We want a tracked cleaning robot for the floors of public pools. Councils and leisure trusts buy these by tender, where the price counts for most of the score and the rest goes on how easily their own staff can keep the thing running. Plan on 2,000 a year. I'd like the factory cost, without cable and poolside supply, to stay under €900.

It only has to do the floor; staff brush the walls by hand. A 25 x 12.5 m pool should be done within 90 minutes, with at least 30 m³/h going through the filter. It works down to 5 m in chlorinated water from 5 to 35 °C, sealed to IP68. Drain grates stand up to 5 mm proud of the tiles. It has to run from the poolside supply we already sell, 24 V DC and 240 W at the robot, with RS-485 for commands, over our 12 mm four-core floating cable.

One person handles it, so no more than 18 kg dry without the cable, and 450 x 600 x 350 mm as it runs, so it fits our trolley. People will haul it in by the cable, so allow for 150 N there, and lift it out while it's still full, which is 350 N. The water should be gone half a minute after lifting. Emptying the filter mustn't need tools, and the scrubbing parts, which wear, must be changeable on site with hand tools. Children get near these machines, so a 12 mm test finger from above mustn't reach anything that spins.

## Design

**What the floor and the supply allow**

The supply sets the budget: 240 W at 24 V is 10 A. The pool sets the pace. If lanes overlap so that each adds 250 mm, a 12.5 m width takes 50 lanes of 25 m, or 1,250 m. At 25 m/min that is 50 minutes, which leaves 40 for turning. Even steps of 250 mm would miss the 39 mm gap in the middle of the foam, so the steps must alternate between 145 and 355 mm: the two lanes of each pair then scrub each other's gap, and the number of lanes stays the same.

The robot doesn't climb, so it can be heavy enough to grip. I trim it with four foam floats to about 40 N under water, an estimate that a tank has to confirm.

**Two sides, two drives**

One motor with a steering mechanism would save a motor, but it adds a clutch or a pivoting axle in gritty water. I give each side its own drive and steer by skidding. Four foam rollers, Ø100 x 171.5, carry the robot and scrub; axles 300 apart make it 400 long over the foam. Turning on the spot, each roller carries 10 N and the yaw moments balance at 8.2 N of thrust even with a friction coefficient of 1, so a side needs about 16 N. The rollers slip as they turn, so wheel counts can't give the heading; a gyro does.

Each side has a 40 W brushless motor with a 30:1 planetary gearbox. 0.11 N m x 30, less about a fifth for losses, gives 2.6 N m at the pulley. Through 14:20 teeth that is 3.7 N m at the rollers, or 74 N at 50 mm radius. That is far more than the turn needs; the reserve goes to seal drag and grit in the wet bearings. 3,400 rpm / 30 x 14/20 turns the rollers at 79 rpm, which is 25 m/min.

**The track is also the belt**

A closed belt drive inside a separate track would need two loops a side. The cost aim decides against it: one moulded polyurethane track with aramid cords runs over the pulley and both roller hubs. Peak torque of 5 N m on a 22.3 mm pitch radius pulls 224 N. Two smooth wheels press the track round the pulley by 142°, so five cogs are in mesh. At the working setting there is 6.2 mm between wheel and pulley, and the track is 7.45 mm over cog and rib, so a cog can't ride out there.

The wheels run on eccentrics that set the path from about 840 to 854 mm for an 850 mm track. I tension it to about 60 N. Above 120 N of pull the slack run goes loose, and then only the close wheels keep the mesh. I accept that rather than load the bearings all day.

At peak, the pull acts 28 mm outside the outer of two 6901 bearings that stand 12.5 apart: 224 x 40.7 / 12.5 = 730 N, about half of what such a bearing takes at rest. The 4 mm cross pin carries 5,000 / 10.45 = 480 N on each side, 38 MPa.

Rollers turn on fixed Ø10 axles of 316 stainless, held in the side plates and in an acetal support at mid-width. Hubs are moulded acetal, and hexagonal PVC tubes drive the foam. The front hubs have 40 narrow grooves and the rear ones 20 wide ones; the same 10 mm track fits both.

A brim that ended at the body would leave foam and tracks sticking out by up to 34 mm and the hub flanges by 5 mm, where children could touch them. So the hood has an apron at each end. It runs 10 mm past the foam and hangs down in front to 30 mm above the floor. At the sides it reaches 22 mm past the flanges and stops 104 mm up, so that a roller still slides out below it. To touch the foam round the front edge, a straight finger must lean 56° from upright. At the side the top of a flange lies 22 mm in and 18 mm down from the edge, which takes 51°. But toward the robot's ends a flange shows 9 mm round the side plate, 22 mm in and about 60 mm down, and there a lean of 20° is enough. The side plates' ends must still grow over the flanges. The price is paid at the pool wall: the foam stops 10 mm short of it, and since a roller meets the floor under its axle, a strip of 60 mm stays unscrubbed instead of 50; along the side walls it is 79 mm. Whether staff can brush these strips with the walls must still be asked of the buyer. The apron also takes the knocks there, which are to be tested.

**Moving the water**

One pump in the middle would stand where I want the cable to enter. Two sit 100 mm either side of it, each with a Ø73 propeller in a Ø76 duct. I reckon 18.7 m³/h each against 6 kPa: 31 W of water power from 0.2 N m at 2,800 rpm, or 59 W at the shaft. A pump takes 3.1 A, a drive at most 1.8 A and the electronics 0.1 A. Two sides make 10 A, with nothing spare, so the drives give rated torque only up to 85 % of top speed.

Two full-width intakes would halve the speed at the floor. I use two half-width ones, one ahead and one behind. With flaps open, 2 x 164 x 18.5 mm passes 37 m³/h at 1.7 m/s. The flaps fall shut when the pumps stop and keep the dirt in.

Above each propeller, 18 vanes and a ring leave no gap that passes a 7.5 mm rod.

**Filter from below**

A bag lifted out through the top would have to pass pumps, outlets and cable. It comes out below instead, on a lid held by four acetal tabs that open by thumb. The price is that staff must tip the robot over. The bag stands on two wire bows, passes under the drive units, and is kept off the pumps by a ribbed polypropylene screen. Both halves of the screen come from one mould, which serves the cost aim.

**Shells, cans and what 2,000 a year pays for**

Body and hood have about 0.71 m² of surface, which weighs 5.7 kg in 1 mm stainless and 2.3 kg in 3 mm ASA. The extra 3.4 kg is more than the 1.9 kg of slack under 18 kg, so both are ASA, and 2,000 a year carries injection moulds with slides. They ask for draft, even walls and cored bosses. Drive cases, heads and pump caps are glass-filled PBT, with bearing seats milled afterwards because moulded bores wander. The 4,000 pump cans are spun from 316, since drawing dies wouldn't pay. Motor brackets are laser-cut and bent. Most joints use one 4.2 mm stainless screw.

At 5 m the water presses with 0.5 bar. The shaft seals are rated at 5 bar on the drives and 3 bar on the pumps, and run on ground, hard-chromed lands that are thinner than the bearing seats, so that no bearing scores them on its way past.

**Lifting and draining**

The handle is a 32 x 3.6 PVC pipe between two moulded arms. With 350 N in the middle of a 480 mm span, M = 42 N m and Z = 2,056 mm³, so 20 MPa; rigid PVC yields at about 45 MPa, and still above 35 MPa at 35 °C. The cable's swivel bears under the hood's roof, between ribs. Twelve slots of about 2,000 mm² in all, behind rubber flaps, drain the body in an estimated 20 s. About a litre below the slots seeps out round the lid.

**Leads, assembly and service**

Each drive case holds its own board for one drive and one pump; a link lead joins the two. Every lead in the wet space of body and hood has a sealed plug at each end, and those at the cases are reached through the body's mouth with lid and screen off.

Drives and pumps are built and leak-tested first. Drives go into the body and pumps into the hood. Rollers, slack tracks, side frames and side plates follow, then the tracks are tightened. The hood, handle, screen and lid close it. To change a roller's foam, staff take out one side's four screws, slacken the track with a hexagon key, take off side plate, side frame, smooth wheels and track, slide the roller off its axle and pull off a hub.

**Check against the brief**

- Size: met, 420 x 540 x 315 mm with the handle down.
- Mass: 16.1 kg estimated against 18; to be weighed.
- 24 V, RS-485 and the 12 mm cable: met.
- 240 W: not shown. The sum just reaches it on an estimated pump current, with no power in reserve; if the measured current is higher, the pumps must run slower.
- 90 minutes and 30 m³/h: 50 minutes of lanes, which leaves 49 s a turn, and 37 m³/h by calculation; both to be tested.
- Grates 5 mm proud: the lock tabs clear the floor by 8.4 mm; how far the foam squashes is to be tested.
- 5 m and IP68: to be tested.
- 5 to 35 °C: to be tested. The pump's power stage may reach 120 °C in its sealed case, which is my main worry. The model has no heat spreader from it to the case wall; one must be sized before release.
- 350 N lift and 150 N cable pull: the pipe holds by calculation; arms, hood, lid tabs and the swivel's grip on the cable are to be tested.
- Draining in 30 s: to be tested, as the 20 s leave out the last litre. If that is slow, the slots must reach lower.
- Test finger: met at the propellers, and by the drawing at the rollers and tracks for an upright finger. A straight one that leans about 20° in from the side still touches a hub flange, and with children about that is too easy. Before release the side plates' ends must be carried out over the flanges, and the finger tried; the model still has the small ends. A jointed finger, bent in under the apron's edges, is still to be tried.
- Filter without tools: met, but the robot must be tipped over.
- Scrubbing parts changed with hand tools: met.
- €900: not costed; parts, moulds and assembly have to be priced before release. The shared track and belt, like screen halves, spun cans and common screws serve it.

Long exposure of acetal to chlorine also needs a soak test.

design.py (build123d, millimetres) builds the pieces and their assembly, and ends with product, the parts list, where each made piece names the folder of its shop programs. Its other words: bodies: what moves as one, the first standing still; joins: how the copies of a body hold; joints: a tree, each at 0 in the pose drawn; stops: copies that meet at the end of a range; couples: gears, screws, belts and cables; rolls: how it runs on the floor; cables: drawn only; order: each copy with the way it comes from, and how far; show: about six seconds of the product at work; along: threaded on before the wire is fixed; yearly: how many are made in a year; spec: the ratings, loads, sizes and flows of such a product; drives: what moves each axis; tolerances: datums, sizes and fits that matter, by piece. Part 1 of 3:

FILE: design.py
"""Tracked cleaning robot for public pools: two drives, two pumps, four foam brushes, one filter bag.

X is the travel direction, Y runs along the axles, Z is up. Pieces of one side are built with their own Z pointing outboard and their Y up."""

from functools import cache
from math import acos, atan2, cos, degrees, hypot, pi, radians, sin, sqrt, tan

from build123d import *


# Moulding
wall = 3
rib_t = 1.6
draft, deep_draft = 0.6, 1
slope, wall_slope = tan(radians(draft)), tan(radians(deep_draft))
screw_d, screw_pilot, screw_clear, boss_d = 4.2, 3.3, 4.5, 9  # No. 8 screws for plastics

# Rollers
axle_x, axle_z, axle_d, axle_length = 150, 50, 10, 511
brush_d, brush_from, brush_to = 100, 19.5, 191
tube_af, tube_bore_af, tube_from, tube_to = 40, 34, 5.5, 207.2  # hexagonal wheel tube
inner_flange_d, inner_flange_from, inner_neck_d = 70, 2.75, 57
neck_d, guide_d, guide_to = 69, 71, 209.7  # the guide flange stands clear of the track's edge
outer_flange_d, outer_flange_from, outer_flange_to = 72, 242, 246
hub_wall, spigot_length, tooth_ring_d = 2.5, 22, 52.2
bushing_d, bushing_length, bushing_to = 12, 8, 242.2
support_t, support_r, support_boss_d = 2.5, 13, 13
support_screws_y, support_screws_z, support_seat_x, support_wing_t = (9, -9), (36, 68), 109, 2.5

# Track drive: 3400 rpm through 30:1 and 14:20 teeth turn the brushes at 79 rpm, which is 25 m a minute
pitch, hub_teeth, pulley_teeth, track_teeth = 10, 20, 14, 85
track_from, track_width = 210, 25.4
track_inside, track_back, tread_h, cog_h = 1.1, 2.15, 2, 2.2  # either side of the pitch line
cog_root, cog_tip, groove_depth = 2.1, 1.3, 2.5
ply_t, ply_width = 0.6, 22  # aramid cords on the pitch line: the peak pull of 224 N stretches them 0.1 %
first_tread_x = 2.2
drive_z = 90
tension_x, wheel_z, wheel_d, eccentricity, eccentric_d = 59, 98.3, 58.5, 3, 20
tension_seat_y, foot_d, foot_t, tension_key_af = 206.4, 30, 2.2, 4.5
serration_count, serration_r, serration_h = 36, 11.5, 0.6
wheel_x, track_middle = tension_x - eccentricity, track_from + track_width / 2
pulley_from, pulley_hub_to, pulley_bore, pulley_pin_y, pulley_pin_d = 207.5, 234, 10.5, 211.5, 4
hub_r, pulley_r = hub_teeth * pitch / (2 * pi), pulley_teeth * pitch / (2 * pi)

# Side frames and side plates
frame_from, plate_from, plate_to = 242, 244.5, 270
plate_end_r, hub_relief_r, pad_r, pad_h = 27, 37.5, 21, 3
crown_z, crown_along_r, crown_up_r = 75, 1700, 345
post_x, post_z, post_d, post_corner_r = 49.5, 30, 13, 9.5
dowel_z, dowel_d, arch_z = 44.5, 7, 45
stub_d, stub_to, post_bore, side_screw_length = 8.5, 224, 9.1, 38  # the body's screw bosses reach into posts and eccentrics
posts, tensioners = ([(way * x, z) for way in (1, -1)] for x, z in ((post_x, post_z), (tension_x, wheel_z)))
side_screws = posts + tensioners

# Lower body
body_z, body_x, body_y, body_corner_r = 20, 94, 204, 5
knee_z, knee_r, shoulder_x, shoulder_z, shoulder_r = 91, 30, 152, 124, 8
seam_z, brim_x, brim_y = 140, 166, 241
skirt_t, skirt_h, skirt_gap = 2, 5, 0.7
hood_screws = [(a * 158.5, b * y) for a in (1, -1) for b in (1, -1) for y in (65, 200)]
drain_x, drain_z, drain_stem_x, drain_stem_d = 24, 60, 10, 5
drain_w, drain_drop, drain_t = 35, 32, 1  # 10 mm of water swing the flap open
drain_slot_w, drain_slot_h, drain_slot_pitch, drain_slot_z = 8, 22, 11, 42  # twelve slots of 2000 mm2 in all empty the body in 20 s

# Hood
hood_top, hood_lean, hood_end_lean, arch_r, hood_edge_r = 265, 8, 3, 104, 22
pod_x, pod_width, pod_top, sensor_z = 153.5, 70, 186, 165
float_from, float_to, float_x, float_screw_x, float_seat_z = 46, 172, 93, 114, 215
screen_r, screen_t, screen_centre_z, screen_top, screen_flange_x, screen_length = 53.5, 2.5, 92, 242, 73, 340
screen_rib_h, screen_rib_pitch, screen_ribs, screen_belt_z = 14, 20.5, 17, 200  # at 6 kPa the ribs give 2 mm and bear 6 MPa
window_w, window_h, window_pitch, window_rows = 14, 20, 25, 7
screen_screw_x, screen_screws_y = 65, (-135, -45, 45, 135)
screen_screws = [(way * screen_screw_x, y) for way in (1, -1) for y in screen_screws_y]
air_sensor_x, sensor_hole_d, swivel_stem_d, grommet_t = 33, 12.4, 16, 2
swivel_rib_r, swivel_rib_z, swivel_rib_x = 18.6, 253, 72
apron_x, apron_y, apron_from, apron_foot = 210, 269, 84, 30  # it keeps upright fingers off the rollers and tracks; one that leans 20° in from the side still meets a hub flange
apron_edge = [(203, 104, 30), (120.5, 104), (78, 132)]  # its sides end here: the rollers slide out below, and the side plates lie 6 lower

# Handle
pivot_z, handle_reach, handle_lean = 195, 179, 56
arm_from, arm_t, arm_hub_r, arm_tip_r = 240, 20, 24, 20
journal_d, pivot_key_af, journal_key_af, pivot_play, stop_d, stop_along = 26, 12, 17, 0.8, 13, 80
grip_d, grip_wall, grip_socket = 32, 3.6, 14  # pressure pipe to DIN 8062, 32 to 32.2 outside
eye_x, eye_y, eye_d = 28, 152, 6
hook_wire, hook_r, hook_straight, throat = 3, 6, 18, 10

# Lid, valves, bag
lid_z, lid_y = 14, 202.5
lid_play = 0.5  # the lid hangs on its tabs until suction or a hand lifts it against the body
intake_in, intake_out, intake_from, intake_to = 44.7, 75.7, 2.5, 172
lid_hole_y, lid_hole_d, gate_marks_d = 49.5, 3.3, (10, 5.4)
tab_y, tab_width, tab_reach, tab_t = 161.4, 36.5, 6.5, 2.4
tab_screw_z, tab_peg_drop, bead_h, bead_half = 66, 10, 0.5, 4.3
rim_ramp, rim_ramp_half = 2.5, tab_width / 2 + 2  # behind each tab the lid's rim is bevelled, so that it meets the tab's ramps and spreads it
throat_in, throat_out, cheek_t = 55, 60.3, 2.3
chute_z, seat_z, seat_in, lip_in, lip_t = 28, 30.5, 44, 50, 1.5
hinge_x, hinge_z, hinge_d, flap_eye_r, flap_open = 76.6, 28.5, 3, 2.9, 70  # hinged at the intake's outer edge, so that the open flap leaves a throat of 18.5
flap_stop, sill_z, ramp_x = (81.2, 41.5), 24.1, 58
rail_z = hinge_z - flap_eye_r - 0.4
valve_screw_x, valve_screw_y, valve_ear_t = 37, 55, 3.4
collar_x, collar_y, collar_r, collar_top = 83.3, 193, 5.5, 30
bag_t, bag_top, bag_r, elastic_t, elastic_grip = 1.5, 217, 13, 1, 0.2
bag_hem_z, bag_valley = body_z - bag_t, screen_r + screen_t + 0.6
bag_x, bag_y = (collar - elastic_grip + elastic_t + bag_t for collar in (collar_x, collar_y))
wire_d, wire_x, wire_y, wire_bend_r = 4, 71.1, 183, 20
intake_y, valve_length = (intake_from + intake_to) / 2, intake_to - intake_from - 0.4
hinge_rod_length = valve_length + 7

# Drive unit, measured outboard from the seal face of its head
head_y, head_t, nose_d, nose_to = 180, 4, 32, 27
room_w, room_h, room_r, room_up = 67, 86, 20, 9.5
case_length, case_floor = 129, 4
case_screws = [(44, -8), (44, 30), (0, 63), (-44, 30), (-44, -8), (0, -44)]
mount_screws = [(30, -6), (14, 40), (-14, 40), (-30, -6)]
bracket_screws = [(25.5, 17.5), (-25.5, 17.5), (-21.6, -21.6), (21.6, -21.6)]
case_sockets = {"link": (0, -18), "centre": (0, 8), "pump": (-16, 36), "infrared": (16, 36)}  # centre: the supply of the master, the air sensor of the slave
socket_stem_d, socket_stem, socket_cord_d, socket_groove_h = 12, 8, 1.5, 1.15  # M12 x 1.5
cord_d, groove_w, groove_h, groove_out = 2.5, 3.3, 2, 3.7
drive_shaft_d, drive_tail_d, drive_flat, drive_tail_from = 12, 8, 3, -16
drive_bearings_z, drive_bearing_d, drive_bearing_w = (-1, 11.5), 24, 6  # 6901 bearings
# Both kinds of shaft step down from bearing seat to seal land to free end, so that no bearing scores the land and no hole nicks the lip. The lands are ground and hard-chromed.
drive_land_d, drive_seal_d, drive_seal_z, seal_w = 11, 26, 19.5, 7  # 11 x 26 x 7 seal
drive_land_z, drive_end_d = (18.5, 26.5), pulley_bore - 0.05
drive_seat_d = drive_bearing_d - 0.04
bracket_z, bracket_t, bracket_w, tray_y, tray_to = -3, 2, 62, 28, -86
gearmotor_d, gearbox_length, motor_length, motor_flange_t, gearbox_circle, gear_ratio = 52, 52, 45, 4, 42, 30
board_w, board_l, board_t, board_z, standoff_h = 58, 84, 1.6, -49, 6
board_holes = [(a * 24.5, y) for a in (1, -1) for y in (33, -23)]
plug_x = {"link": -23.2, "supply": -10.4, "motor": 5.4, "pump": 21}
sensor_plug_x, sensor_plug_y = {"infrared": -11, "air": -1}, 35

# Pump, measured up from the flange of its can
pump_y, pump_z = 100, 212
stator_d, stator_bore, stator_from, stator_to = 70, 36, -46, -11
can_bore, can_t, can_depth, can_flange_d, can_bend_r = stator_d + 0.2, 1.5, 62, 105, 2
pump_screw_r, pump_ring_d = 47.5, 79
cap_flange_t, cap_top, cap_socket_y, cap_socket_z = 4, 27.5, 38, 17  # the socket's hexagon and its spanner turn clear of the flange
pump_shaft_d, rotor_seat_d, pump_shaft_to = 8, 10, 68
pump_bearings_z, pump_bearing_d, pump_bearing_w, pump_seal_z = (-56, 7), 22, 7, 17  # 608 bearings, 7 x 22 x 7 seal
pump_land_d, pump_land_z, pump_end_d = 7, (15, 25), 6.5
pump_seats_d, preload_h = (pump_bearing_d - 0.04, pump_bearing_d + 0.02), 1  # the lower bearing takes the thrust; the upper one floats under a wave washer
propeller_d, propeller_pitch, blades, blade_z = 73, 38, 3, 62  # 18.7 m3 an hour each against 6 kPa, at 2800 rpm and 0.2 N m
blade_stations, blade_root_t, blade_tip_t, blade_edge_t = (0.2, 0, -0.35, -0.8), 3.8, 2, 0.9  # y / x from the leading edge to the trailing edge
propeller_hub_d, propeller_from, propeller_to = 15, 50, 72
propeller_pin_z, propeller_pin_d, propeller_pin_length = 52, 2.5, 12
duct_d, vanes, vane_from, outlet_to, guard_r = 76, 18, 75, 87, 30  # vanes and guard ring pass no rod of 7.5
outlet_screws = [(0, pump_screw_r), (0, -pump_screw_r)]
roof_z = hood_top - wall - pump_z

ADD, CUT, KEEP = Mode.ADD, Mode.SUBTRACT, Mode.INTERSECT


def side_x(z):
    """The outside of the body's long wall at height z."""
    return body_x + wall_slope * (z - body_z)


def end_y(z):
    """The outside of the body's end wall at height z."""
    return body_y + wall_slope * (z - body_z)


def hood_y(z):
    """The outside of the hood's end wall at height z."""
    return brim_y - 5 - tan(radians(hood_end_lean)) * (z - seam_z)


def polar(r, angle):
    return r * cos(radians(angle)), r * sin(radians(angle))


def turned_by(point, angle):
    return polar(hypot(*point), degrees(atan2(point[1], point[0])) + angle)


def mirrored(half):
    """A right half, listed upward, and its mirror image."""
    return [*half, *((-p[0], *p[1:]) for p in reversed(half) if p[0])]


def outline(corners, plane=Plane.XY):
    """A face through corners (x, y) or (x, y, radius)."""
    points, ends = [Vector(*c[:2]) for c in corners], []
    for k, (corner, p) in enumerate(zip(corners, points)):
        if len(corner) == 2:
            ends.append((p, None, p))
            continue
        a, b = (points[k - 1] - p).normalized(), (points[(k + 1) % len(points)] - p).normalized()
        half, r = acos(a.dot(b)) / 2, corner[2]
        ends.append((p + a * (r / tan(half)), p + (a + b).normalized() * (r / sin(half) - r), p + b * (r / tan(half))))
    edges = []
    for (start, middle, end), following in zip(ends, ends[1:] + ends[:1]):
        if middle is not None:
            edges.append(Edge.make_three_point_arc(start, middle, end))
        if (following[0] - end).length > 1e-6:
            edges.append(Edge.make_line(end, following[0]))
    return plane * Face(Wire(edges))


def band(circles, grow=0):
    """The lines and arcs of a band drawn anticlockwise round circles (x, y, r); it leaves those of negative r outside."""
    pairs = list(zip(circles, circles[1:] + circles[:1]))
    normals = [atan2(b[1] - a[1], b[0] - a[0]) - acos((a[2] - b[2]) / hypot(b[0] - a[0], b[1] - a[1])) for a, b in pairs]
    on = lambda c, t: Vector(c[0] + (c[2] + grow) * cos(t), c[1] + (c[2] + grow) * sin(t))
    edges = []
    for k, (a, b) in enumerate(pairs):
        sweep = (normals[k] - normals[k - 1]) % (2 * pi) - (2 * pi if a[2] < 0 else 0)
        edges.append(Edge.make_three_point_arc(on(a, normals[k - 1]), on(a, normals[k - 1] + sweep / 2), on(a, normals[k])))
        edges.append(Edge.make_line(on(a, normals[k]), on(b, normals[k])))
    return edges


def wrap(circles, grow=0):
    return Face(Wire(band(circles, grow)))


def slab(x, y, r=0, centre=(0, 0)):
    """A rectangle that reaches x and y each way from its centre, with corner radius r."""
    return outline([(centre[0] + a * x, centre[1] + b * y, r)[: 3 if r else 2] for a, b in ((1, -1), (1, 1), (-1, 1), (-1, -1))])


def hexagon(af, r=0):
    return outline([(*polar(af / sqrt(3), 60 * k), r)[: 3 if r else 2] for k in range(6)])


def turn(profile, mode=ADD):
    """Revolves a profile of (radius, z) about Z, at each current location."""
    add(Solid.revolve(outline(profile, Plane.XZ), 360, Axis.Z), mode=mode)


def pull(face, z0, z1, mode=ADD, angle=draft):
    """Extrudes a face from height z0 to z1 with draft: it narrows toward z1."""
    way = Vector(0, 0, z1 - z0)
    face = (face if face.normal_at().dot(way) > 0 else -face).translate((0, 0, z0))
    add(Solid.extrude_taper(face, way, angle) if angle else Solid.extrude(face, way), mode=mode)


def peg(d, z0, z1, mode=ADD):
    """A drafted boss or cored hole that is d across at z1 and wider at z0."""
    turn([(0, z0), (d / 2 + slope * abs(z1 - z0), z0), (d / 2, z1), (0, z1)], mode)


def rod(d, z0, z1, mode=ADD):
    add(Solid.make_cylinder(d / 2, abs(z1 - z0), Plane.XY.offset(min(z0, z1))), mode=mode)


def bore(d, z0, z1):
    rod(d, z0, z1, CUT)


def cored(d, mouth, floor):
    """A hole that is d across at its mouth and drafted toward its floor."""
    peg(d - 2 * slope * abs(floor - mouth), mouth, floor, CUT)


def rib(a, b, z0, z1, t=rib_t):
    """A drafted rib from a to b, rooted at z0, t thick at its free edge z1."""
    a, b = Vector(*a), Vector(*b)
    across = (b - a).normalized().cross(Vector(0, 0, t / 2 + slope * abs(z1 - z0)))
    pull(Face(Wire.make_polygon([a + across, b + across, b - across, a - across])), z0, z1)


def spokes(count, r0, r1, z0, z1, t=rib_t, start=0):
    with PolarLocations(0, count, start):
        rib((r0, 0), (r1, 0), z0, z1, t)


def stub(d, z0, z1):
    """A drafted screw boss that is d across at its chamfered end z1."""
    turn([(0, z0), (d / 2 + slope * (z1 - z0), z0), (d / 2, z1 - 0.5), (d / 2 - 0.5, z1), (0, z1)])


def serrations(r0, r1, z, mode=ADD):
    """Radial V ribs that hang from height z, or their grooves."""
    vee = outline([(-serration_h, z), (0, z - serration_h), (serration_h, z)], Plane.YZ.offset(r0))
    with PolarLocations(0, serration_count):
        add(Solid.extrude(vee, (r1 - r0, 0, 0)), mode=mode)


def across_y(section, reach, mode=ADD):
    """Extrudes a section of (x, z) by reach each way along Y."""
    extrude(outline(section, Plane.XZ), reach, both=True, mode=mode)


def across_x(section, reach, mode=ADD):
    """Extrudes a section of (y, z) by reach each way along X."""
    extrude(outline(section, Plane.YZ), reach, both=True, mode=mode)


def facing(origin, way, x_dir=None):
    return Location(Plane(origin=origin, x_dir=x_dir, z_dir=way))


# Places
right = Location(Plane.XZ)
half_turn = (Rot(0, 0, 0), Rot(0, 0, 180))
sides = [turn_round * right for turn_round in half_turn]  # right, left
drives = [side * Pos(0, drive_z, head_y) for side in sides]
pumps = [turn_round * Pos(0, -pump_y, pump_z) for turn_round in half_turn]
valves = [turn_round * Pos(0, -intake_y, 0) for turn_round in half_turn]
at_tabs = [turn_round * Pos(0, y) for turn_round in half_turn for y in (tab_y, -tab_y)]
ends = [turn_round * facing((side_x(0), 0, 0), (1, 0, -wall_slope), (0, 1, 0)) for turn_round in half_turn]  # on the long walls
screens = [turn_round * facing((0, 0, 0), (1, 0, 0), (0, 1, 0)) for turn_round in half_turn]
on_board = facing((0, tray_y + standoff_h, board_z), (0, 1, 0), (-1, 0, 0))
pump_posts = [polar(pump_screw_r, 45 + 90 * k) for k in range(4)]
gearbox_screws = [polar(gearbox_circle / 2, 45 + 90 * k) for k in range(4)]
cap_socket = facing((0, cap_socket_y - slope * cap_socket_z, cap_socket_z), (0, 1, slope), (1, 0, 0))


def case_socket(k, name, clocked=0):
    return drives[k] * Pos(*case_sockets[name], -case_length) * Rot(0, 180, 0) * Rot(0, 0, clocked)


# An angle plug's lead leaves its socket along Y: upward at the cases, but slanting for the link's loop and for the bow in each pump's lead.
supply_sockets = [case_socket(0, "centre"), case_socket(0, "link", 45), case_socket(1, "link", -45)]
pump_sockets = [*(pump * cap_socket * Rot(0, 0, 60) for pump in pumps), case_socket(0, "pump"), case_socket(1, "pump")]
sensor_sockets = [case_socket(0, "infrared"), case_socket(1, "infrared"), case_socket(1, "centre")]
sensor_seat = facing((pod_x - slope * (sensor_z - seam_z), 0, sensor_z), (1, 0, slope), (0, 1, 0))
pivot_seat_y = hood_y(pivot_z + 13) - wall
flank = (arm_hub_r - arm_tip_r) / handle_reach
stop_at = turned_by(turned_by((arm_hub_r + stop_d / 2, stop_along), degrees(flank)), -handle_lean)
eye_at = turned_by((eye_x, eye_y), -handle_lean)
hooks = [facing((eye_at[0], way * (arm_from + wall / 2), pivot_z + eye_at[1] - hook_r - 1), (way, 0, 0), (0, way, 0)) for way in (-1, 1)]


# Body
@cache
def body_form(inset):
    """The lower body's outside, or a surface that lies inset inside it."""
    rise = inset * tan(radians(30))
    with BuildPart() as form:
        across_y(mirrored([(body_x - inset, body_z), (side_x(knee_z + rise) - inset, knee_z + rise, knee_r + inset),
                           (shoulder_x - inset, shoulder_z + rise, shoulder_r - inset), (shoulder_x - inset + wall_slope * (seam_z - shoulder_z), seam_z)]), brim_y)
        across_x(mirrored([(end_y(0) - inset, 0), (end_y(pivot_z) - inset, pivot_z)]), brim_x, KEEP)
        walls = [f for f in form.faces() if abs(f.normal_at().Y) > 0.99]
        fillet([e for f in walls for e in f.edges() if e.bounding_box().size.Z > 0.1], body_corner_r - inset)
    return form.part


def end_wall_holes():
    """(x, z, diameter) of each round hole through an end wall of the lower body."""
    return [(0, drive_z, nose_d + 0.3), (0, dowel_z, 5.2), *((x, drive_z + z, screw_clear) for x, z in mount_screws),
            *((a * drain_x + b * drain_stem_x, drain_z, drain_stem_d) for a in (1, -1) for b in (1, -1))]


def drain_slots():
    return [(way * drain_x + k * drain_slot_pitch, drain_slot_z) for way in (1, -1) for k in (-1, 0, 1)]


def long_wall_holes():
    """(y, z, diameter) of each hole through a long wall of the lower body."""
    return [(y, z, screw_clear) for y in (tab_y, -tab_y) for z in (tab_screw_z, tab_screw_z - tab_peg_drop)]


def make_lower_body():
    """The lip round its mouth guides the lid and traps the bag's hem. The running gear is screwed to it from outside."""
    with BuildPart() as seat:
        turn([(serration_r - 0.8, body_y), (foot_d / 2 + 0.3, body_y), (foot_d / 2, tension_seat_y), (serration_r - 0.5, tension_seat_y)])
        serrations(serration_r - 1, foot_d / 2 + 1, tension_seat_y, CUT)
    with BuildPart() as body:
        add(body_form(0))
        pull(slab(brim_x - skirt_t - skirt_gap, brim_y - skirt_t - skirt_gap, 8 - skirt_gap), seam_z, seam_z - wall)
        with Locations(*hood_screws):
            peg(boss_d - 0.4, seam_z - wall, seam_z - 17.5)
            cored(screw_pilot, seam_z, seam_z - 15)
        add(body_form(wall), mode=CUT)
        pull(slab(body_x - 1, body_y - 1, 4), body_z, body_z + wall, angle=0)
        pull(slab(bag_x + 1.3, bag_y + 1.3, 2), body_z, body_z + wall, CUT, 15)
        for x, z, d in end_wall_holes():
            with Locations(*(side * Pos(x, z) for side in sides)):
                bore(d, body_y - 2 * wall, body_y + wall)
        with Locations(*(side * Pos(x, z) for side in sides for x, z in drain_slots())):
            pull(slab(drain_slot_w / 2, drain_slot_h / 2, 2), body_y + 1, body_y - wall - 1, CUT)
        for x, z in side_screws:
            with Locations(*(side * Pos(x, z) for side in sides)):
                stub(stub_d, end_y(z) - 1, stub_to)
                cored(screw_pilot, stub_to, end_y(z) + 1)
        with Locations(*(side * Pos(x, z) for side in sides for x, z in tensioners)):
            add(seat.part)
        for y, z, d in long_wall_holes():
            with Locations(*(facing((0, y, z), (way, 0, 0)) for way in (1, -1))):
                bore(d, body_x - 2 * wall, body_x + wall)
        for z in support_screws_z:
            with Locations(*(facing((0, y, z), (way, 0, 0)) for way in (1, -1) for y in support_screws_y)):
                stub(stub_d, side_x(z) - 1, support_seat_x)
                cored(screw_pilot, support_seat_x, side_x(z) - 0.3)
    return body.part


@cache
def hood_form(inset):
    """The hood's arch with its two sensor pods, or a surface that lies inset inside it."""
    foot, top = shoulder_x + 0.2 - inset / cos(radians(hood_lean)), hood_top - inset
    with BuildPart() as pods:
        pull(slab(pod_x - inset, pod_width / 2 - inset, 12 - inset), seam_z, pod_top - inset)
        fillet(pods.faces().sort_by(Axis.Z)[-1].edges(), 8 - inset)
    with BuildPart() as form:
        across_y(mirrored([(foot, seam_z), (foot - tan(radians(hood_lean)) * (top - seam_z), top, arch_r - inset)]), brim_y)
        across_x(mirrored([(hood_y(z) - inset, z) for z in (body_z, 2 * hood_top)]), brim_x, KEEP)
        walls = [f for f in form.faces() if abs(f.normal_at().Y) > 0.99]
        fillet([e for f in walls for e in f.edges() if e.bounding_box().max.Z > seam_z + 1], hood_edge_r - inset)
        add(pods.part)
    return form.part


def hood_bosses():
    """(x, y, height of the free end) of each screw boss under the hood."""
    return [*((x, y, screen_top) for x, y in screen_screws), *((a * float_screw_x, b * (float_from + float_to) / 2, float_seat_z) for a in (1, -1) for b in (1, -1))]


def hood_holes():
    """(x, y, diameter) of each upright hole through the hood."""
    holes = [(0, 0, swivel_stem_d + 4), (air_sensor_x, 0, sensor_hole_d), *((x, y, screw_clear) for x, y in hood_screws)]
    for y in (pump_y, -pump_y):
        holes += [(0, y, duct_d + 5.4), *((u, y + v, screw_clear) for u, v in pump_posts)]
    return holes


def at_pumps(points):
    return [(x, y + way * pump_y) for way in (1, -1) for x, y in points]


def make_hood():
    """Four collars under the roof centre each pump, which has its own screws; each outlet comes off by itself."""
    ceiling, outlet_floor = hood_top - wall, hood_top - 14.5
    with BuildPart() as apron:
        half, middle, top = (apron_x - apron_from) / 2, ((apron_x + apron_from) / 2, 0), seam_z + wall - 1
        pull(slab(half, apron_y, 12, middle), apron_foot, top)
        fillet(apron.faces().sort_by(Axis.Z)[-1].edges(), wall)
        pull(slab(half - wall, apron_y - wall, 12 - wall, middle), apron_foot, top - wall, CUT)
        across_y([(0, 0), (apron_edge[0][0], 0), *apron_edge, (0, apron_edge[-1][1])], apron_y + 1, CUT)
        pull(slab(brim_x - 1, brim_y - 1, 9), 0, hood_top, CUT, 0)
        for y in (-180, -90, 0, 90, 180):
            rib((brim_x - 0.5, y), (apron_x - 2, y), top - 1, apron_edge[0][1] + 2)
    with BuildPart() as bosses:
        peg(2 * swivel_rib_r + rib_t, hood_top, swivel_rib_z + 2)
        peg(2 * swivel_rib_r - rib_t - 0.2, swivel_rib_z + 2, hood_top, CUT)
        for y in (swivel_rib_r + 0.4, -swivel_rib_r - 0.4):
            rib((-swivel_rib_x, y), (swivel_rib_x, y), hood_top, swivel_rib_z)
        for x, y, z in hood_bosses():
            with Locations((x, y)):
                peg(boss_d - 0.4, hood_top, z)
        with Locations(*screen_screws):
            rib((-13, 0), (13, 0), hood_top, screen_top + 3)
        with Locations(*at_pumps(outlet_screws)):
            peg(boss_d - 0.4, hood_top, outlet_floor - 2)
        with Locations(*at_pumps(pump_posts)):
            r = boss_d / 2 + 0.15
            turn([(r, hood_top), (r, ceiling - 2.2), (r + 0.7, ceiling - 3), (r + 1.5, ceiling - 3), (r + 1.6, hood_top)])
        add(hood_form(wall / 2), mode=KEEP)
    with BuildPart() as hood:
        pull(slab(brim_x, brim_y, 10), seam_z - skirt_h, seam_z + wall)
        fillet(hood.faces().sort_by(Axis.Z)[-1].edges(), 2)
        pull(slab(brim_x - skirt_t, brim_y - skirt_t, 8), seam_z - skirt_h, seam_z, CUT)
        with Locations(*half_turn):
            add(apron.part)
        add(hood_form(0))
        with Locations(*(side * Pos(0, pivot_z) for side in sides)):
            peg(journal_d, hood_y(pivot_z) - 1.5, arm_from - pivot_play)
        with Locations(*(side * Pos(way * stop_at[0], pivot_z + stop_at[1]) for side in sides for way in (1, -1))):
            peg(stop_d - 16 * slope, hood_y(pivot_z) - 1.5, arm_from + 8)
            peg(stop_d - 2 * wall, arm_from + 8, hood_y(pivot_z) + 0.5, CUT)
        add(hood_form(wall), mode=CUT)
        add(bosses.part)
        with Locations(*(side * Pos(0, pivot_z) for side in sides)):
            rod(24, pivot_seat_y, pivot_seat_y + 2)
            pull(hexagon(pivot_key_af + 0.6, 1), arm_from, pivot_seat_y - 1, CUT)
            pull(hexagon(journal_key_af + 0.3, 2), arm_from, hood_y(pivot_z), CUT)
        for x, y, z in hood_bosses():
            with Locations((x, y)):
                cored(screw_pilot, z, z + 18.5)
        with Locations(*at_pumps(outlet_screws)):
            cored(screw_pilot, hood_top, outlet_floor)
        for x, y, d in hood_holes():
            with Locations((x, y)):
                bore(d, seam_z, hood_top + 1)
        with Locations(*(facing((0, 0, sensor_z), (way, 0, 0)) for way in (1, -1))):
            bore(sensor_hole_d, pod_x - 2 * wall, pod_x + 1)
    return hood.part


def make_float():
    with BuildPart() as block:
        pull(slab((brim_x - float_x) / 2, (float_to - float_from) / 2, 6, ((brim_x + float_x) / 2, 0)), seam_z + 4, hood_top, angle=1.5)
        add(hood_form(wall).translate((0, (float_from + float_to) / 2, 0)), mode=KEEP)
        with Locations((float_screw_x, 0)):
            peg(boss_d + 0.6, hood_top, float_seat_z, CUT)
            turn([(0, seam_z), (12.5, seam_z), (11, float_seat_z), (0, float_seat_z)], CUT)
    return block.part


def screen_section(grow):
    """What lies inside one half of the screen, as (height, distance from the middle), grown outward."""
    r = screen_r + grow
    return [(screen_centre_z - r, 0), (screen_centre_z - r, r, r), (screen_top, r), (screen_top, 0)]


def make_filter_screen():
    """One half, with Z outward and Y up. Its ribs carry the suction to the hood and to the other half, on whose floor its two tongues lie."""
    half, low, top, outside, edge = screen_length / 2, screen_centre_z - screen_r, screen_top, screen_r + screen_t, screen_r - screen_rib_h
    with BuildPart() as pump_bay:
        across_x([(screen_belt_z + 2, edge), (screen_belt_z + 7, outside), (top, outside), (top, edge)], 30)
    with BuildPart() as tongue:
        across_x([(low + 0.9, -5), (low + 1.8, -5), (low + 2.1, 16), (low + 1, 16), (low - 0.5, 6), (low - 0.5, 0), (low + 0.3, 0), (low + 0.4, -4)], 6)
        pull(slab(5, top), 16, -5, KEEP)
    with BuildPart() as ribs:
        with GridLocations(screen_rib_pitch, 0, screen_ribs, 1):
            rib((0, 0), (0, top), outside, 0, 1.1)
        rib((-half, screen_belt_z), (half, screen_belt_z), outside, edge - 1, 1.8)
        across_x(screen_section(screen_t / 2), half, KEEP)
        across_x([(low + 12, -1), (low + 12.7, edge, 25), (top, edge), (top, -1)], half, CUT)
        with Locations((pump_y, 0), (-pump_y, 0)):
            add(pump_bay.part, mode=CUT)
    with BuildPart() as screen:
        across_x(screen_section(screen_t), half)
        across_x(screen_section(0), half, CUT)
        with Locations((0, screen_belt_z - (window_rows / 2 - 1) * window_pitch)), GridLocations(screen_rib_pitch, window_pitch, screen_ribs - 1, window_rows):
            pull(slab(window_w / 2, window_h / 2), outside + 1, edge - 10, CUT)
        lean = slope * (screen_flange_x - screen_screw_x)
        across_x([(top, screen_r + 1), (top, screen_flange_x), (top - screen_t + lean, screen_flange_x), (top - screen_t - lean, outside, 2), (top - 8, outside), (top - 8, screen_r + 1)], half)
        add(ribs.part)
        with Locations((1.5 * screen_rib_pitch, 0), (-6.5 * screen_rib_pitch, 0)):
            add(tongue.part)
        with Locations(*(facing((x, top, screen_screw_x), (0, 1, 0)) for x in screen_screws_y)):
            bore(5, -screen_t - 1, 0)
    return screen.part


def make_drain_valve():
    """A hanging flap, buttoned to the wall along its head: suction holds it shut, and it swings open when the robot is lifted."""
    r = drain_stem_d / 2
    with BuildPart() as valve:
        pull(slab(drain_w / 2, drain_drop / 2, 2, (0, -drain_drop / 2)), 0, drain_t, angle=0)
        pull(slab(drain_w / 2, 4, 2), 0, 2.5, angle=0)
        with Locations((drain_stem_x, 0), (-drain_stem_x, 0)):
            turn([(0, 0), (r, 0), (r, -wall), (r + 0.7, -wall), (r + 0.7, -wall - 0.6), (r - 1, -wall - 3.5), (0, -wall - 3.5)])
    return valve.part


def make_centre_support():
    """In the plane of its plate, with the body's wall toward -X. The ends of the body's four bosses seat in its wings."""
    low, high = support_screws_z
    face = support_seat_x + support_wing_t
    with BuildPart() as support:
        pull(wrap([(axle_x, axle_z, support_r), (axle_x - 20, shoulder_z, 8), (body_x - 10, shoulder_z, 8), (body_x - 10, low - 4, 5), (face, low - 2, 5.5)]), -support_t / 2, support_t / 2, angle=0)
        with Locations((axle_x, axle_z)):
            rod(support_boss_d, -inner_flange_from + 0.75, inner_flange_from - 0.75)
            bore(axle_d + 0.2, -wall, wall)
        for y in support_screws_y:
            pull(outline([(support_seat_x - 1.1, low - 6.5), (face + 0.1, low - 6.5), (face + 0.1, high + 6.5), (support_seat_x - 1.1, high + 6.5)]), 0, 1.7 * y)
        with Locations(*(facing((0, z, y), (1, 0, 0)) for z in support_screws_z for y in support_screws_y)):
            bore(stub_d + 0.3, body_x, support_seat_x)
            bore(screw_clear, body_x, face + 1)
        add(right.inverse() * body_form(0), mode=CUT)
    return support.part


# Rollers and tracks
def make_axle():
    r, end = axle_d / 2, axle_length / 2
    with BuildPart() as axle:
        turn([(0, -end), (r - 0.8, -end), (r, 0.8 - end), (r, end - 0.8), (r - 0.8, end), (0, end)])
    return axle.part


def make_brush():
    with BuildPart() as brush:
        rod(brush_d, brush_from, brush_to)
        fillet(brush.edges().filter_by(GeomType.CIRCLE), 1)
        pull(hexagon(tube_af - 0.4, 1), brush_from, brush_to, CUT, 0)
    return brush.part


def make_wheel_tube():
    with BuildPart() as tube:
        pull(hexagon(tube_af, 2), tube_from, tube_to, angle=0)
        pull(hexagon(tube_bore_af, 1), tube_from, tube_to, CUT, 0)
    return tube.part


def make_inner_hub():
    with BuildPart() as hub:
        turn([(0, inner_flange_from), (inner_flange_d / 2, inner_flange_from, 0.8), (inner_flange_d / 2, tube_from, 0.8),
              (inner_neck_d / 2 + 0.05, tube_from, 1), (inner_neck_d / 2 - 0.1, brush_from), (0, brush_from)])
        peg(inner_neck_d - 2 * hub_wall, brush_from, tube_from, CUT)
        pull(hexagon(tube_bore_af + 0.06, 1.5), tube_from, tube_from + spigot_length)
        pull(hexagon(tube_bore_af - 4, 1.5), tube_from + spigot_length, tube_from, CUT)
        peg(axle_d + 2 * hub_wall, tube_from, brush_from + 2)
        spokes(6, axle_d / 2 + 1, tube_bore_af / 2 - 1, tube_from, brush_from, 1.3, 30)
        peg(axle_d + 0.2, brush_from + 2, inner_flange_from, CUT)
    return hub.part


def toothed(pitch_r, grooves, width, grow=0):
    """A pulley's outline, with a groove on +X; width is the groove's at the tips."""
    tip, corners = pitch_r - track_inside + grow, []
    for k in range(grooves):
        for r, half in ((tip, -width / 2 + grow), (tip - groove_depth, 0.4 - width / 2 + grow), (tip - groove_depth, width / 2 - 0.4 - grow), (tip, width / 2 - grow)):
            corners.append(polar(r, 360 * k / grooves + degrees(half / r)))
    return outline(corners)


def teeth(pitch_r, grooves, width, z0, z1):
    """They are drafted, and true to size under the middle of the track."""
    loft([toothed(pitch_r, grooves, width, slope * (track_middle - z)).translate((0, 0, z)) for z in (z0, z1)], ruled=True)


def track_hub(grooves, width):
    with BuildPart() as hub:
        teeth(hub_r, grooves, width, guide_to, outer_flange_from)
        peg(tooth_ring_d, outer_flange_from, guide_to, CUT)
        turn([(0, tube_to), (guide_d / 2, tube_to, 0.8), (guide_d / 2, guide_to, 0.8), (0, guide_to)])
        peg(neck_d - 0.2, tube_to, brush_to)
        peg(neck_d - 2 * hub_wall, brush_to, tube_to, CUT)
        pull(hexagon(tube_bore_af + 0.06, 1.5), tube_to, tube_to - spigot_length)
        pull(hexagon(tube_bore_af - 4, 1.5), tube_to - spigot_length, tube_to, CUT)
        peg(bushing_d + 2 * hub_wall, guide_to, bushing_to)
        spokes(5, bushing_d / 2 + 1, tooth_ring_d / 2 + 0.9, guide_to, outer_flange_from - 8, 1.2, 9)
        peg(axle_d + 0.6, bushing_to, tube_to - 1, CUT)
        bore(bushing_d - 0.08, bushing_to - bushing_length, bushing_to)
    return hub.part


def make_front_track_hub():
    return track_hub(2 * hub_teeth, cog_root + 0.3)


def make_rear_track_hub():
    return track_hub(hub_teeth, 5.4)


def make_hub_flange():
    z0, z1, r = outer_flange_from, outer_flange_to, outer_flange_d / 2
    seat = tooth_ring_d / 2 + slope * (z0 - guide_to) - 0.05
    with BuildPart() as flange:
        turn([(12, z0), (seat - 2, z0), (seat - 1.9, z0 - 3), (seat - 0.4, z0 - 3), (seat, z0 - 2.5), (seat, z0), (r, z0, 1.9), (r, z1, 1.9), (r - 2.6, z1), (r - 3.4, z0 + hub_wall, 1), (12, z0 + hub_wall)])
    return flange.part


def make_bushing():
    with BuildPart() as bushing:
        rod(bushing_d, 0, bushing_length)
        chamfer(bushing.edges().filter_by(GeomType.CIRCLE), 0.3)
        bore(axle_d + 0.2, 0, bushing_length)
    return bushing.part


wheel_path_r = wheel_d / 2 + track_back + tread_h
track_wheels = [(axle_x, axle_z, hub_r), (wheel_x, wheel_z, -wheel_path_r), (0, drive_z, pulley_r), (-wheel_x, wheel_z, -wheel_path_r), (-axle_x, axle_z, hub_r)]


@cache
def track_cogs(shift=0):
    """The place of each cog and tread on the pitch line, X along the track and Y inward; shift moves them on by a share of the pitch."""
    edges = band(track_wheels)
    length = sum(e.length for e in edges)
    places = []
    for k in range(track_teeth):
        s = ((k + shift) * length / track_teeth + first_tread_x - axle_x) % length
        for edge in edges:
            if s <= edge.length:
                places.append(Location(Plane(edge.position_at(s / edge.length), edge.tangent_at(s / edge.length), (0, 0, 1))))
                break
            s -= edge.length
    return places


def mesh_angle(x, z, toward):
    """The angle of the track's cog that lies nearest a point of the wheel at x, z."""
    cog = min((c.position for c in track_cogs()), key=lambda p: (p - Vector(x + toward[0], z + toward[1])).length)
    return degrees(atan2(cog.Y - z, cog.X - x))


def make_track_cords():
    """One aramid cord is wound side by side over the width; its turns are drawn as one band"""
    with BuildPart() as cords:
        with BuildSketch(Plane.XY.offset((track_width - ply_width) / 2)):
            add(wrap(track_wheels, ply_t / 2))
            add(wrap(track_wheels, -ply_t / 2), mode=CUT)
        extrude(amount=ply_width)
    return cords.part


def make_track():
    """The notches between its cogs come from the noses that hold the cords in the mould."""
    root, tip = cog_root / 2, cog_tip / 2
    with BuildSketch() as notches:
        with Locations(*track_cogs(0.5)):
            add(outline([(-0.4, 0), (0.4, 0), (0.8, 2 * track_inside), (-0.8, 2 * track_inside)]))
        add(wrap(track_wheels, -ply_t / 2), mode=KEEP)
    with BuildPart() as track:
        with BuildSketch():
            add(wrap(track_wheels, track_back))
            add(wrap(track_wheels, -track_inside), mode=CUT)
            add(notches.sketch, mode=CUT)
            with Locations(*track_cogs()):
                add(outline([(-root, 0), (root, 0), (root, track_inside), (tip, track_inside + cog_h), (-tip, track_inside + cog_h), (-root, track_inside)]))
                add(outline([(2, -track_back + 0.5), (-2, -track_back + 0.5), (-0.9, -track_back - tread_h), (0.9, -track_back - tread_h)]))
        extrude(amount=track_width)
        add(make_track_cords(), mode=CUT)
    return track.part


wheel_from, wheel_web, wheel_to = track_from - 1, track_from + track_width + 0.6, frame_from - 0.4
wheel_rim_from = track_from  # the rim is shorter than the hub, so that it passes over the head of the drive unit's screw


def make_tension_wheel():
    r, bore_r, tip, rim, web = wheel_d / 2, eccentric_d / 2 + 0.2, wheel_from, wheel_rim_from, wheel_web
    with BuildPart() as wheel:
        turn([(0, rim), (r - 1, rim), (r + slope * (rim + 1 - track_middle), rim + 1), (r + slope * (web - track_middle), web), (r + 2.5, web, 0.8), (r + 2.5, web + hub_wall, 0.8), (0, web + hub_wall)])
        peg(wheel_d - 2 * hub_wall - 1, tip, web, CUT)
        peg(2 * (bore_r + hub_wall), web, tip)
        peg(2 * (bore_r + hub_wall), web, wheel_to)
        spokes(6, bore_r + 1, r - 1.5, web, track_from + 3, 1.2)
        turn([(0, tip), (bore_r + 1, tip), (bore_r + slope * (frame_from - tip - 0.7), tip + 0.7), (bore_r, wheel_to), (0, wheel_to)], CUT)
    return wheel.part


eccentric_spigot_d, eccentric_web_y, key_from = 12.7, 224, plate_from - 7


def eccentric_hollow(grow=0):
    """The crescent that is cored out of the eccentric's thick side."""
    with BuildSketch(mode=Mode.PRIVATE) as hollow:
        with Locations((-eccentricity, 0)):
            Circle(eccentric_d / 2 - 1.8 + grow)
        Circle(eccentric_spigot_d / 2 - grow, mode=CUT)
        add(slab(eccentric_d, eccentric_d, centre=(eccentric_d - 2 + grow, 0)), mode=CUT)
    return hollow.face()


def make_tension_axle():
    """With the side screw out, a hexagon key clicks it round on the body's serrated seat, up to 0.6 mm of track a tooth; the screw then locks it."""
    seat, r = tension_seat_y, eccentric_d / 2
    with BuildPart() as axle:
        rod(foot_d, seat, seat + foot_t)
        serrations(serration_r, foot_d / 2 - 0.2, seat)
        with Locations((-eccentricity, 0)):
            turn([(0, seat + 1), (r + slope * (frame_from - seat - 1), seat + 1), (r, frame_from - 0.4), (r - 0.4, frame_from), (0, frame_from)])
        stub(eccentric_spigot_d - 0.1, frame_from, plate_from)
        pull(eccentric_hollow(), seat, eccentric_web_y - 1, CUT)
        pull(eccentric_hollow(), frame_from, eccentric_web_y + 1, CUT)
        mouth = stub_d / 2 + 0.1 + slope * (stub_to - seat)
        turn([(0, seat), (mouth + 0.5, seat), (mouth, seat + 0.5), (mouth - slope * (key_from - seat), key_from), (0, key_from)], CUT)
        pull(hexagon(tension_key_af + 0.25), plate_from, key_from, CUT)
    return axle.part


def make_drive_pulley(reamed=True):
    top, slot_top = track_from + track_width + 0.6, pulley_pin_y + pulley_pin_d / 2
    with BuildPart() as pulley:
        teeth(pulley_r, pulley_teeth, cog_root + 0.9, guide_to, top)
        peg(2 * pulley_r - 11, top, guide_to, CUT)
        turn([(0, pulley_from), (pulley_r + 3, pulley_from, 0.8), (pulley_r + 3, guide_to, 0.8), (0, guide_to)])
        peg(pulley_bore + 7, guide_to, pulley_hub_to)
        spokes(2, pulley_bore / 2 + 1, pulley_r - 4, guide_to, pulley_hub_to - 2, start=90)
        for way in (1, -1):
            pull(slab(6.2, 4.4, centre=(way * 12, 0)), guide_to, pulley_pin_y + 4.5)
        for mouth in (pulley_from, pulley_hub_to):
            peg(pulley_bore - 1, mouth, slot_top, CUT)
        if reamed:
            bore(pulley_bore, pulley_from, pulley_hub_to)
        pull(slab(15.5, pulley_pin_d / 2 + 0.1), pulley_from, slot_top, CUT)
    return pulley.part


# Side frames and side plates
plate_circles = mirrored([(23.5, arch_z - 16, -16), (post_x, post_z, post_corner_r), (axle_x, axle_z, plate_end_r), (160, 134, -52), (54, 89, 44)])


def make_side_frame():
    """Its posts slip over the body's lower bosses and space the side plate; the eccentrics' spigots turn in its two holes."""
    with BuildPart() as frame:
        with BuildSketch(Plane.XY.offset(frame_from)):
            add(wrap(plate_circles))
            with Locations((axle_x, axle_z), (-axle_x, axle_z)):
                Circle(hub_relief_r, mode=CUT)
            add(slab(axle_x - 28, hood_top), mode=KEEP)
            add(outline([(-40, body_z), (40, body_z), (40, arch_z + 10, 12), (5, arch_z + 10, 2), (4.5, dowel_z - 4.5, 4.4), (-4.5, dowel_z - 4.5, 4.4), (-5, arch_z + 10, 2), (-40, arch_z + 10, 12)]), mode=CUT)
            add(outline([(-4.5, dowel_z - 4.5, 4.4), (4.5, dowel_z - 4.5, 4.4), (4.7, dowel_z), (-4.7, dowel_z)]))
        extrude(amount=plate_from - frame_from)
        with Locations(*posts):
            tip, r = end_y(post_z), post_bore / 2
            peg(post_d, frame_from, tip - 1)
            turn([(0, tip - 1), (r + 1.2, tip - 1), (r, tip + 0.6), (r + slope * (plate_from - tip), plate_from), (0, plate_from)], CUT)
        with Locations(*tensioners):
            bore(eccentric_spigot_d + 0.2, frame_from, plate_from)
        with Locations((0, dowel_z)):
            peg(dowel_d - 0.4, frame_from, body_y - 1)
        across_x([(0, end_y(0)), (seam_z, end_y(seam_z)), (seam_z, head_y), (0, head_y)], axle_x, CUT)
        with Locations((0, dowel_z)):
            turn([(0, body_y + 1), (2.5, body_y + 1), (2.5, body_y - 2), (2, body_y - 2.5), (0, body_y - 2.5)])
            peg(3.2, plate_from, body_y + 2, CUT)
    return frame.part


def crown_height(x, y):
    return plate_to - x**2 / (2 * crown_along_r) - (y - crown_z) ** 2 / (2 * crown_up_r)


def crown(inset):
    """All that lies behind the side plate's crowned face."""
    sections = []
    for x in range(-190, 191, 95):
        arc = Edge.make_three_point_arc(*((x, y, crown_height(x, y) - inset) for y in (0, crown_z, 2 * crown_z)))
        back = Wire.make_polygon([arc.end_point(), (x, 2 * crown_z, track_from), (x, 0, track_from), arc.start_point()], close=False)
        sections.append(Wire([arc, *back.edges()]))
    return Solid.make_loft(sections)


@cache
def plate_form(inset):
    """The side plate's outside, or a surface that lies inset inside it."""
    lean_x, lean_y = axle_x / crown_along_r, (axle_z - crown_z) / crown_up_r
    with BuildPart() as form:
        pull(wrap(plate_circles, -inset), plate_from, plate_to + 2, angle=1)
        add(crown(inset), mode=KEEP)
        if not inset:
            fillet(form.faces().sort_by(Axis.Z)[-1].edges(), 4)
        with Locations(*(facing((way * axle_x, axle_z, crown_height(axle_x, axle_z)), (way * lean_x, lean_y, 1)) for way in (1, -1))):
            r, top = pad_r - inset, pad_h - inset
            turn([(0, -8), (r + 0.6, -8), (r - 0.8, top - 0.8, 3 - 0.7 * inset), (7, top + 0.8, 50), (0, top + 0.8)])
    return form.part


def make_side_plate():
    """Its four screws lie in wells"""
    relief_z = outer_flange_to + 1
    with BuildPart() as ribs:
        with Locations(*side_screws):
            peg(boss_d + 5, plate_to, plate_from)
        with Locations((axle_x, axle_z), (-axle_x, axle_z)):
            peg(axle_d + 2 * wall, plate_to, relief_z)
        rib(*tensioners, plate_to, plate_from, 1.4)
        for way in (1, -1):
            lower, upper, axle = (way * post_x, post_z), (way * tension_x, wheel_z), (way * axle_x, axle_z)
            for a, b in ((lower, upper), (lower, axle), (upper, axle), (upper, (way * tension_x, seam_z))):
                rib(a, b, plate_to, plate_from, 1.4)
            for angle in (-80, 0, 80):
                x, y = polar(plate_end_r + 2, angle)
                rib(axle, (way * (axle_x + x), axle_z + y), plate_to, relief_z + 0.5, 1.4)
        add(plate_form(wall / 2), mode=KEEP)
    with BuildPart() as plate:
        add(plate_form(0))
        add(plate_form(wall), mode=CUT)
        add(ribs.part)
        with Locations((axle_x, axle_z), (-axle_x, axle_z)):
            bore(2 * hub_relief_r, plate_from - 1, relief_z)
            peg(axle_d + 2 * wall - 0.2, relief_z + 0.2, plate_from)
            turn([(0, plate_from), (axle_d / 2 + 1.2, plate_from), (axle_d / 2 + 0.18, plate_from + 1), (axle_d / 2 + 0.07, axle_length / 2 + 0.6),
                  (axle_d / 2 - 1, axle_length / 2 + 0.6), (axle_d / 2 - 1.1, plate_to - 7.5), (0, plate_to - 7.5)], CUT)
        with Locations(*side_screws):
            peg(boss_d - 0.4, plate_to, plate_from + wall, CUT)
        with Locations(*posts):
            r = post_bore / 2 + 0.3
            turn([(0, plate_from), (r, plate_from), (r - 0.05, frame_from + 0.7), (r - 0.55, frame_from + 0.2), (0, frame_from + 0.2)])
            bore(screw_clear, frame_from, plate_from + wall)
        with Locations(*tensioners):
            bore(1.2 * tension_key_af, plate_from, plate_from + wall)
    return plate.part


# Lid, intake valves and bag
def rim_notch():
    """The outline of a bevel on the lid's rim, as (y, z) from the middle of its tab."""
    top = body_z - lid_play
    return mirrored([(rim_ramp_half, top - rim_ramp), (rim_ramp_half + rim_ramp, top)])

def make_lid():
    floor, top, length = lid_z + wall, body_z - lid_play, intake_to - intake_from
    with BuildPart() as lid:
        pull(slab(body_x, lid_y, 4.5), top, lid_z)
        fillet(lid.faces().sort_by(Axis.Z)[0].edges(), 2.5)
        pull(slab(body_x - wall, lid_y - wall, 1.5), top, floor, CUT)
        pull(slab(bag_x + 2.6, bag_y + 2.6, 7), floor, bag_hem_z)
        pull(slab(bag_x + 1, bag_y + 1, 6), bag_hem_z, floor, CUT)
        pull(slab(collar_x + 0.1, collar_y + 0.1, collar_r), floor, collar_top)
        pull(slab(collar_x - 2, collar_y - 2, collar_r - 2), collar_top, floor, CUT)
        with Locations(*half_turn):
            rib((20, 1 - collar_y), (20, collar_y - 1), floor, floor + 6)
            for y in (30, 90, 150):
                rib((-20, y), (collar_x - 1, y), floor, floor + 6)
        with Locations(*((a * wire_x, b * wire_y) for a in (1, -1) for b in (1, -1))):
            peg(wire_d + 4.5, floor, collar_top)
            peg(wire_d + 0.15, collar_top, floor, CUT)
        with BuildPart(mode=Mode.PRIVATE) as chute:
            across_y([(intake_in - wall, floor - 1), (throat_in - 3.4, chute_z), (throat_in, chute_z), (intake_in + wall, floor - 1)], length / 2 + 0.5)
            for way in (1, -1):
                pull(slab((intake_out - intake_in) / 2 + 2, 1.25, centre=((intake_out + intake_in) / 2 - 1, way * (length / 2 + 1.2))), floor - 1, chute_z)
            pull(slab(1.6, length / 2 + 2.45, centre=(intake_out + 1.1, 0)), floor - 1, chute_z)
            across_y([(ramp_x, chute_z), (ramp_x + chute_z - sill_z, sill_z), (body_x, sill_z), (body_x, chute_z)], length, CUT)
            rib((flap_stop[0] + rib_t / 2, -length / 2), (flap_stop[0] + rib_t / 2, length / 2), floor - 1, flap_stop[1] + 0.5)
            with Locations((valve_screw_x, valve_screw_y), (valve_screw_x, -valve_screw_y)):
                peg(7, floor - 1, chute_z)
        with BuildPart(mode=Mode.PRIVATE) as mouth:
            pull(slab((intake_out - intake_in) / 2 + 0.15, length / 2 + 0.15, centre=((intake_out + intake_in) / 2, 0)), lid_z - 0.01, chute_z + 0.5)
            across_y([(intake_in, lid_z - 0.01), (throat_in, chute_z), (throat_in, chute_z + 1), (body_x, chute_z + 1), (body_x, lid_z - 0.01)], length, KEEP)
        with Locations(*valves):
            add(chute.part)
            add(mouth.part, mode=CUT)
            pull(slab(1, valve_length / 2 - 0.4, centre=(intake_out + 1.2, 0)), sill_z, rail_z)
            with Locations((valve_screw_x, valve_screw_y), (valve_screw_x, -valve_screw_y)):
                bore(2.75, floor - 0.8, chute_z)
        with BuildPart(mode=Mode.PRIVATE) as groove:
            tip = side_x(lid_z) - tab_reach
            across_y([(tip - 0.4, lid_z), (tip - 0.3, lid_z + bead_h + 0.2), (tip + 1.3, lid_z + bead_h + 0.2), (tip + 2.3, lid_z)], bead_half + 2)
        with BuildPart(mode=Mode.PRIVATE) as bevel:
            across_y([(body_x - rim_ramp, top), (body_x, top - rim_ramp), (body_x + 1, top - rim_ramp), (body_x + 1, top)], tab_width)
            across_x(rim_notch(), brim_x, KEEP)
        with Locations(*at_tabs):
            add(groove.part, mode=CUT)
            add(bevel.part, mode=CUT)
        with Locations((0, lid_hole_y), (0, -lid_hole_y)):
            turn([(0, lid_z), (3, lid_z), (lid_hole_d / 2, lid_z + 0.6), (lid_hole_d / 2, floor), (0, floor)], CUT)
        for d in gate_marks_d:
            turn([(d / 2 - 0.7, lid_z), (d / 2 + 0.1, lid_z), (d / 2 - 0.1, lid_z + 0.4), (d / 2 - 0.5, lid_z + 0.4)], CUT)
    return lid.part


tab_catch = lid_z - 0.05 - tab_screw_z


def make_lock_tab():
    """Z points away from the body's wall and Y up, from the screw. Its bead lies in a groove of the lid, so that a load can't draw the hook off."""
    catch, half = tab_catch, tab_width / 2
    with BuildPart() as tab:
        pull(outline(mirrored([(half, catch - 3), (half, catch + 14), (half - 7, 7, 3)])), 0, tab_t, angle=0)
        across_x([(catch, 3.4), (catch - 5.5, 3.4, 1), (catch - 5.5, 0.6), (catch - 2.6, 0.5), (catch - 2.4, 2 - tab_reach), (catch - 1, -tab_reach), (catch, -tab_reach), (catch, 0)], half)
        with BuildPart(mode=Mode.PRIVATE) as rail:
            across_x([(catch - 5.5, 1), (catch - 5.4, -1), (catch - 3.3, 2.3 - tab_reach), (catch - 1, -tab_reach), (catch - 1, 1)], 1.75)
        with Locations((half - 1.75, 0), (1.75 - half, 0)):
            add(rail.part)
        with BuildPart(mode=Mode.PRIVATE) as scoop:
            across_x([(catch - 3.4, 1), (catch - 3.3, 2.3 - tab_reach), (catch - 2, 2.3 - tab_reach), (catch - 2, 1)], half - 2)
            with Locations(facing((0, catch, -18.5), (0, -1, 0))):
                bore(37, 0, 6)
        add(scoop.part)
        across_y(mirrored([(half, -tab_reach, 1.2), (half, 3.4, 1.2)]), tab_screw_z, KEEP)
        across_x([(catch, -tab_reach), (catch + bead_h, 0.2 - tab_reach), (catch + bead_h, 1.3 - tab_reach), (catch, 2 - tab_reach)], bead_half)
        across_x([(catch, 0), (catch + 3, 0), (catch + 3.2, tab_t), (catch, tab_t)], bead_half + 0.7, CUT)  # window for the steel that forms the bead
        with Locations((0, -tab_peg_drop)):
            peg(screw_clear - 0.3, 0, -2.6)
        bore(screw_clear, 0, tab_t)
        bore(8.4, tab_t - 0.6, tab_t)
    return tab.part


def make_valve_frame():
    half, foot, top, ear = valve_length / 2, lid_z + 0.6, hinge_z + 5, hinge_x + 3.9
    with BuildPart() as cheek:
        across_y([(throat_in + 0.4, foot), (intake_out - 0.45, foot), (intake_out - 0.3, rail_z + 0.2), (ear - 0.05, rail_z + 0.2), (ear, chute_z), (ear - 0.15, top, 3),
                  (seat_in + 0.2, top, 1.5), (seat_in, chute_z), (throat_in + 0.2, chute_z)], cheek_t)
        across_x(mirrored([(cheek_t / 2 - 0.16, foot), (cheek_t / 2, chute_z), (cheek_t / 2 - 0.08, top)]), body_x, KEEP)
    with BuildPart() as frame:
        across_y([(seat_in, chute_z), (throat_in, chute_z), (throat_in - 0.1, seat_z), (seat_in + 0.1, seat_z)], half - cheek_t / 2)
        with Locations((0, half - cheek_t / 2), (0, cheek_t / 2 - half)):
            add(cheek.part)
        with Locations((0, valve_screw_y), (0, -valve_screw_y)):
            pull(outline([(seat_in + 1, -6), (seat_in + 1, 6), (valve_screw_x - 5, 5, 4.5), (valve_screw_x - 5, -5, 4.5)]), chute_z, chute_z + valve_ear_t)
            with Locations((valve_screw_x, 0)):
                bore(3.9, chute_z, top)
        with Locations(facing((hinge_x, 0, hinge_z), (0, 1, 0))):
            bore(hinge_d + 0.15, -half, half)
    return frame.part


def dovetail(grow):
    """The root of the flap's lip, about the hinge."""
    nose, low = throat_out - hinge_x, seat_z - hinge_z
    return [(nose, low + lip_t + grow), (nose + 3, low + lip_t + 0.35 + grow), (nose + 3, low - 0.35 - grow), (nose, low - grow)]


def flap_section():
    """About the hinge; the spur on its back meets a rib of the lid when the flap is open."""
    nose, back = throat_out - hinge_x, seat_z - hinge_z + lip_t + 1.4
    spur = turned_by((flap_stop[0] - hinge_x, flap_stop[1] - hinge_z), flap_open)
    eye = [polar(flap_eye_r, angle) for angle in range(-110, 131, 15)]
    return [(nose, -1), (nose + 3.2, -1), (nose + 3.3, 0.4), (nose + 4.3, 0.4), (nose + 4.4, -0.8), (nose + 5.3, -0.8), (nose + 5.4, 0.1), *eye, (spur[0] + 2, 2.4), spur, (spur[0] - 1.6, spur[1]), (spur[0] - 1.7, back), (nose, back), *dovetail(-0.04)]


def lip_section():
    tip, low = lip_in - hinge_x, seat_z - hinge_z
    return [(tip, low + lip_t), (tip, low), *reversed(dovetail(0))]


flap_length = valve_length - 2 * cheek_t - 0.8


def make_intake_flap():
    with BuildPart() as flap:
        pull(outline(flap_section()), -flap_length / 2, flap_length / 2, angle=0)
        bore(hinge_d + 0.3, -flap_length, flap_length)
    return flap.part


def make_flap_lip():
    with BuildPart() as lip:
        pull(outline(lip_section()), -flap_length / 2, flap_length / 2, angle=0)
    return lip.part


def make_hinge_rod():
    with BuildPart() as hinge_rod:
        rod(hinge_d, -hinge_rod_length / 2, hinge_rod_length / 2)
    return hinge_rod.part


def make_bag_support():
    """Its legs are bent 6 degrees further than they sit, so that they grip their sockets."""
    top = bag_top - bag_t - wire_d / 2
    with BuildPart() as support:
        with BuildLine(Plane.YZ) as path:
            FilletPolyline((-wire_y, lid_z + wall), (-wire_y, top), (wire_y, top), (wire_y, lid_z + wall), radius=wire_bend_r)
        with BuildSketch(Plane((0, -wire_y, lid_z + wall))):
            Circle(wire_d / 2)
        sweep(path=path.line)
    return support.part


def bag_section(inset):
    """The bag hangs over its two supports and passes under the screen between them."""
    x, valley, top, r = bag_x - inset, bag_valley + inset, bag_top - inset, bag_r - inset
    return mirrored([(x, body_z), (x, top, r), (valley, top, r), (valley, screen_centre_z - valley, valley)])


def make_filter_bag():
    """The long panel, to which the two ends and the hem are sewn. The seam allowances aren't drawn"""
    with BuildPart() as panel:
        across_y(bag_section(0), bag_y - bag_t)
        across_y(bag_section(bag_t), bag_y, CUT)
    return panel.part


def make_bag_end():
    with BuildPart() as panel:
        pull(outline(bag_section(0)), 0, bag_t, angle=0)
    return panel.part


def make_bag_hem():
    """The elastic grips the lid's collar, and its piping is trapped under the body's lip."""
    ring_of = lambda grow: slab(collar_x + grow, collar_y + grow, collar_r + grow)
    with BuildPart() as hem:
        pull(ring_of(elastic_t - elastic_grip), bag_hem_z, collar_top - 1, angle=0)
        pull(slab(body_x - wall - 0.7, lid_y - wall - 0.7, 2), bag_hem_z, body_z, angle=0)
        pull(ring_of(-elastic_grip), bag_hem_z, collar_top, CUT, 0)
    return hem.part


# Drive units
def room(grow):
    """The section of a drive case's dry room at its mouth, grown all round."""
    return slab(room_w / 2 + grow, room_h / 2 + grow, room_r + grow, (0, room_up))
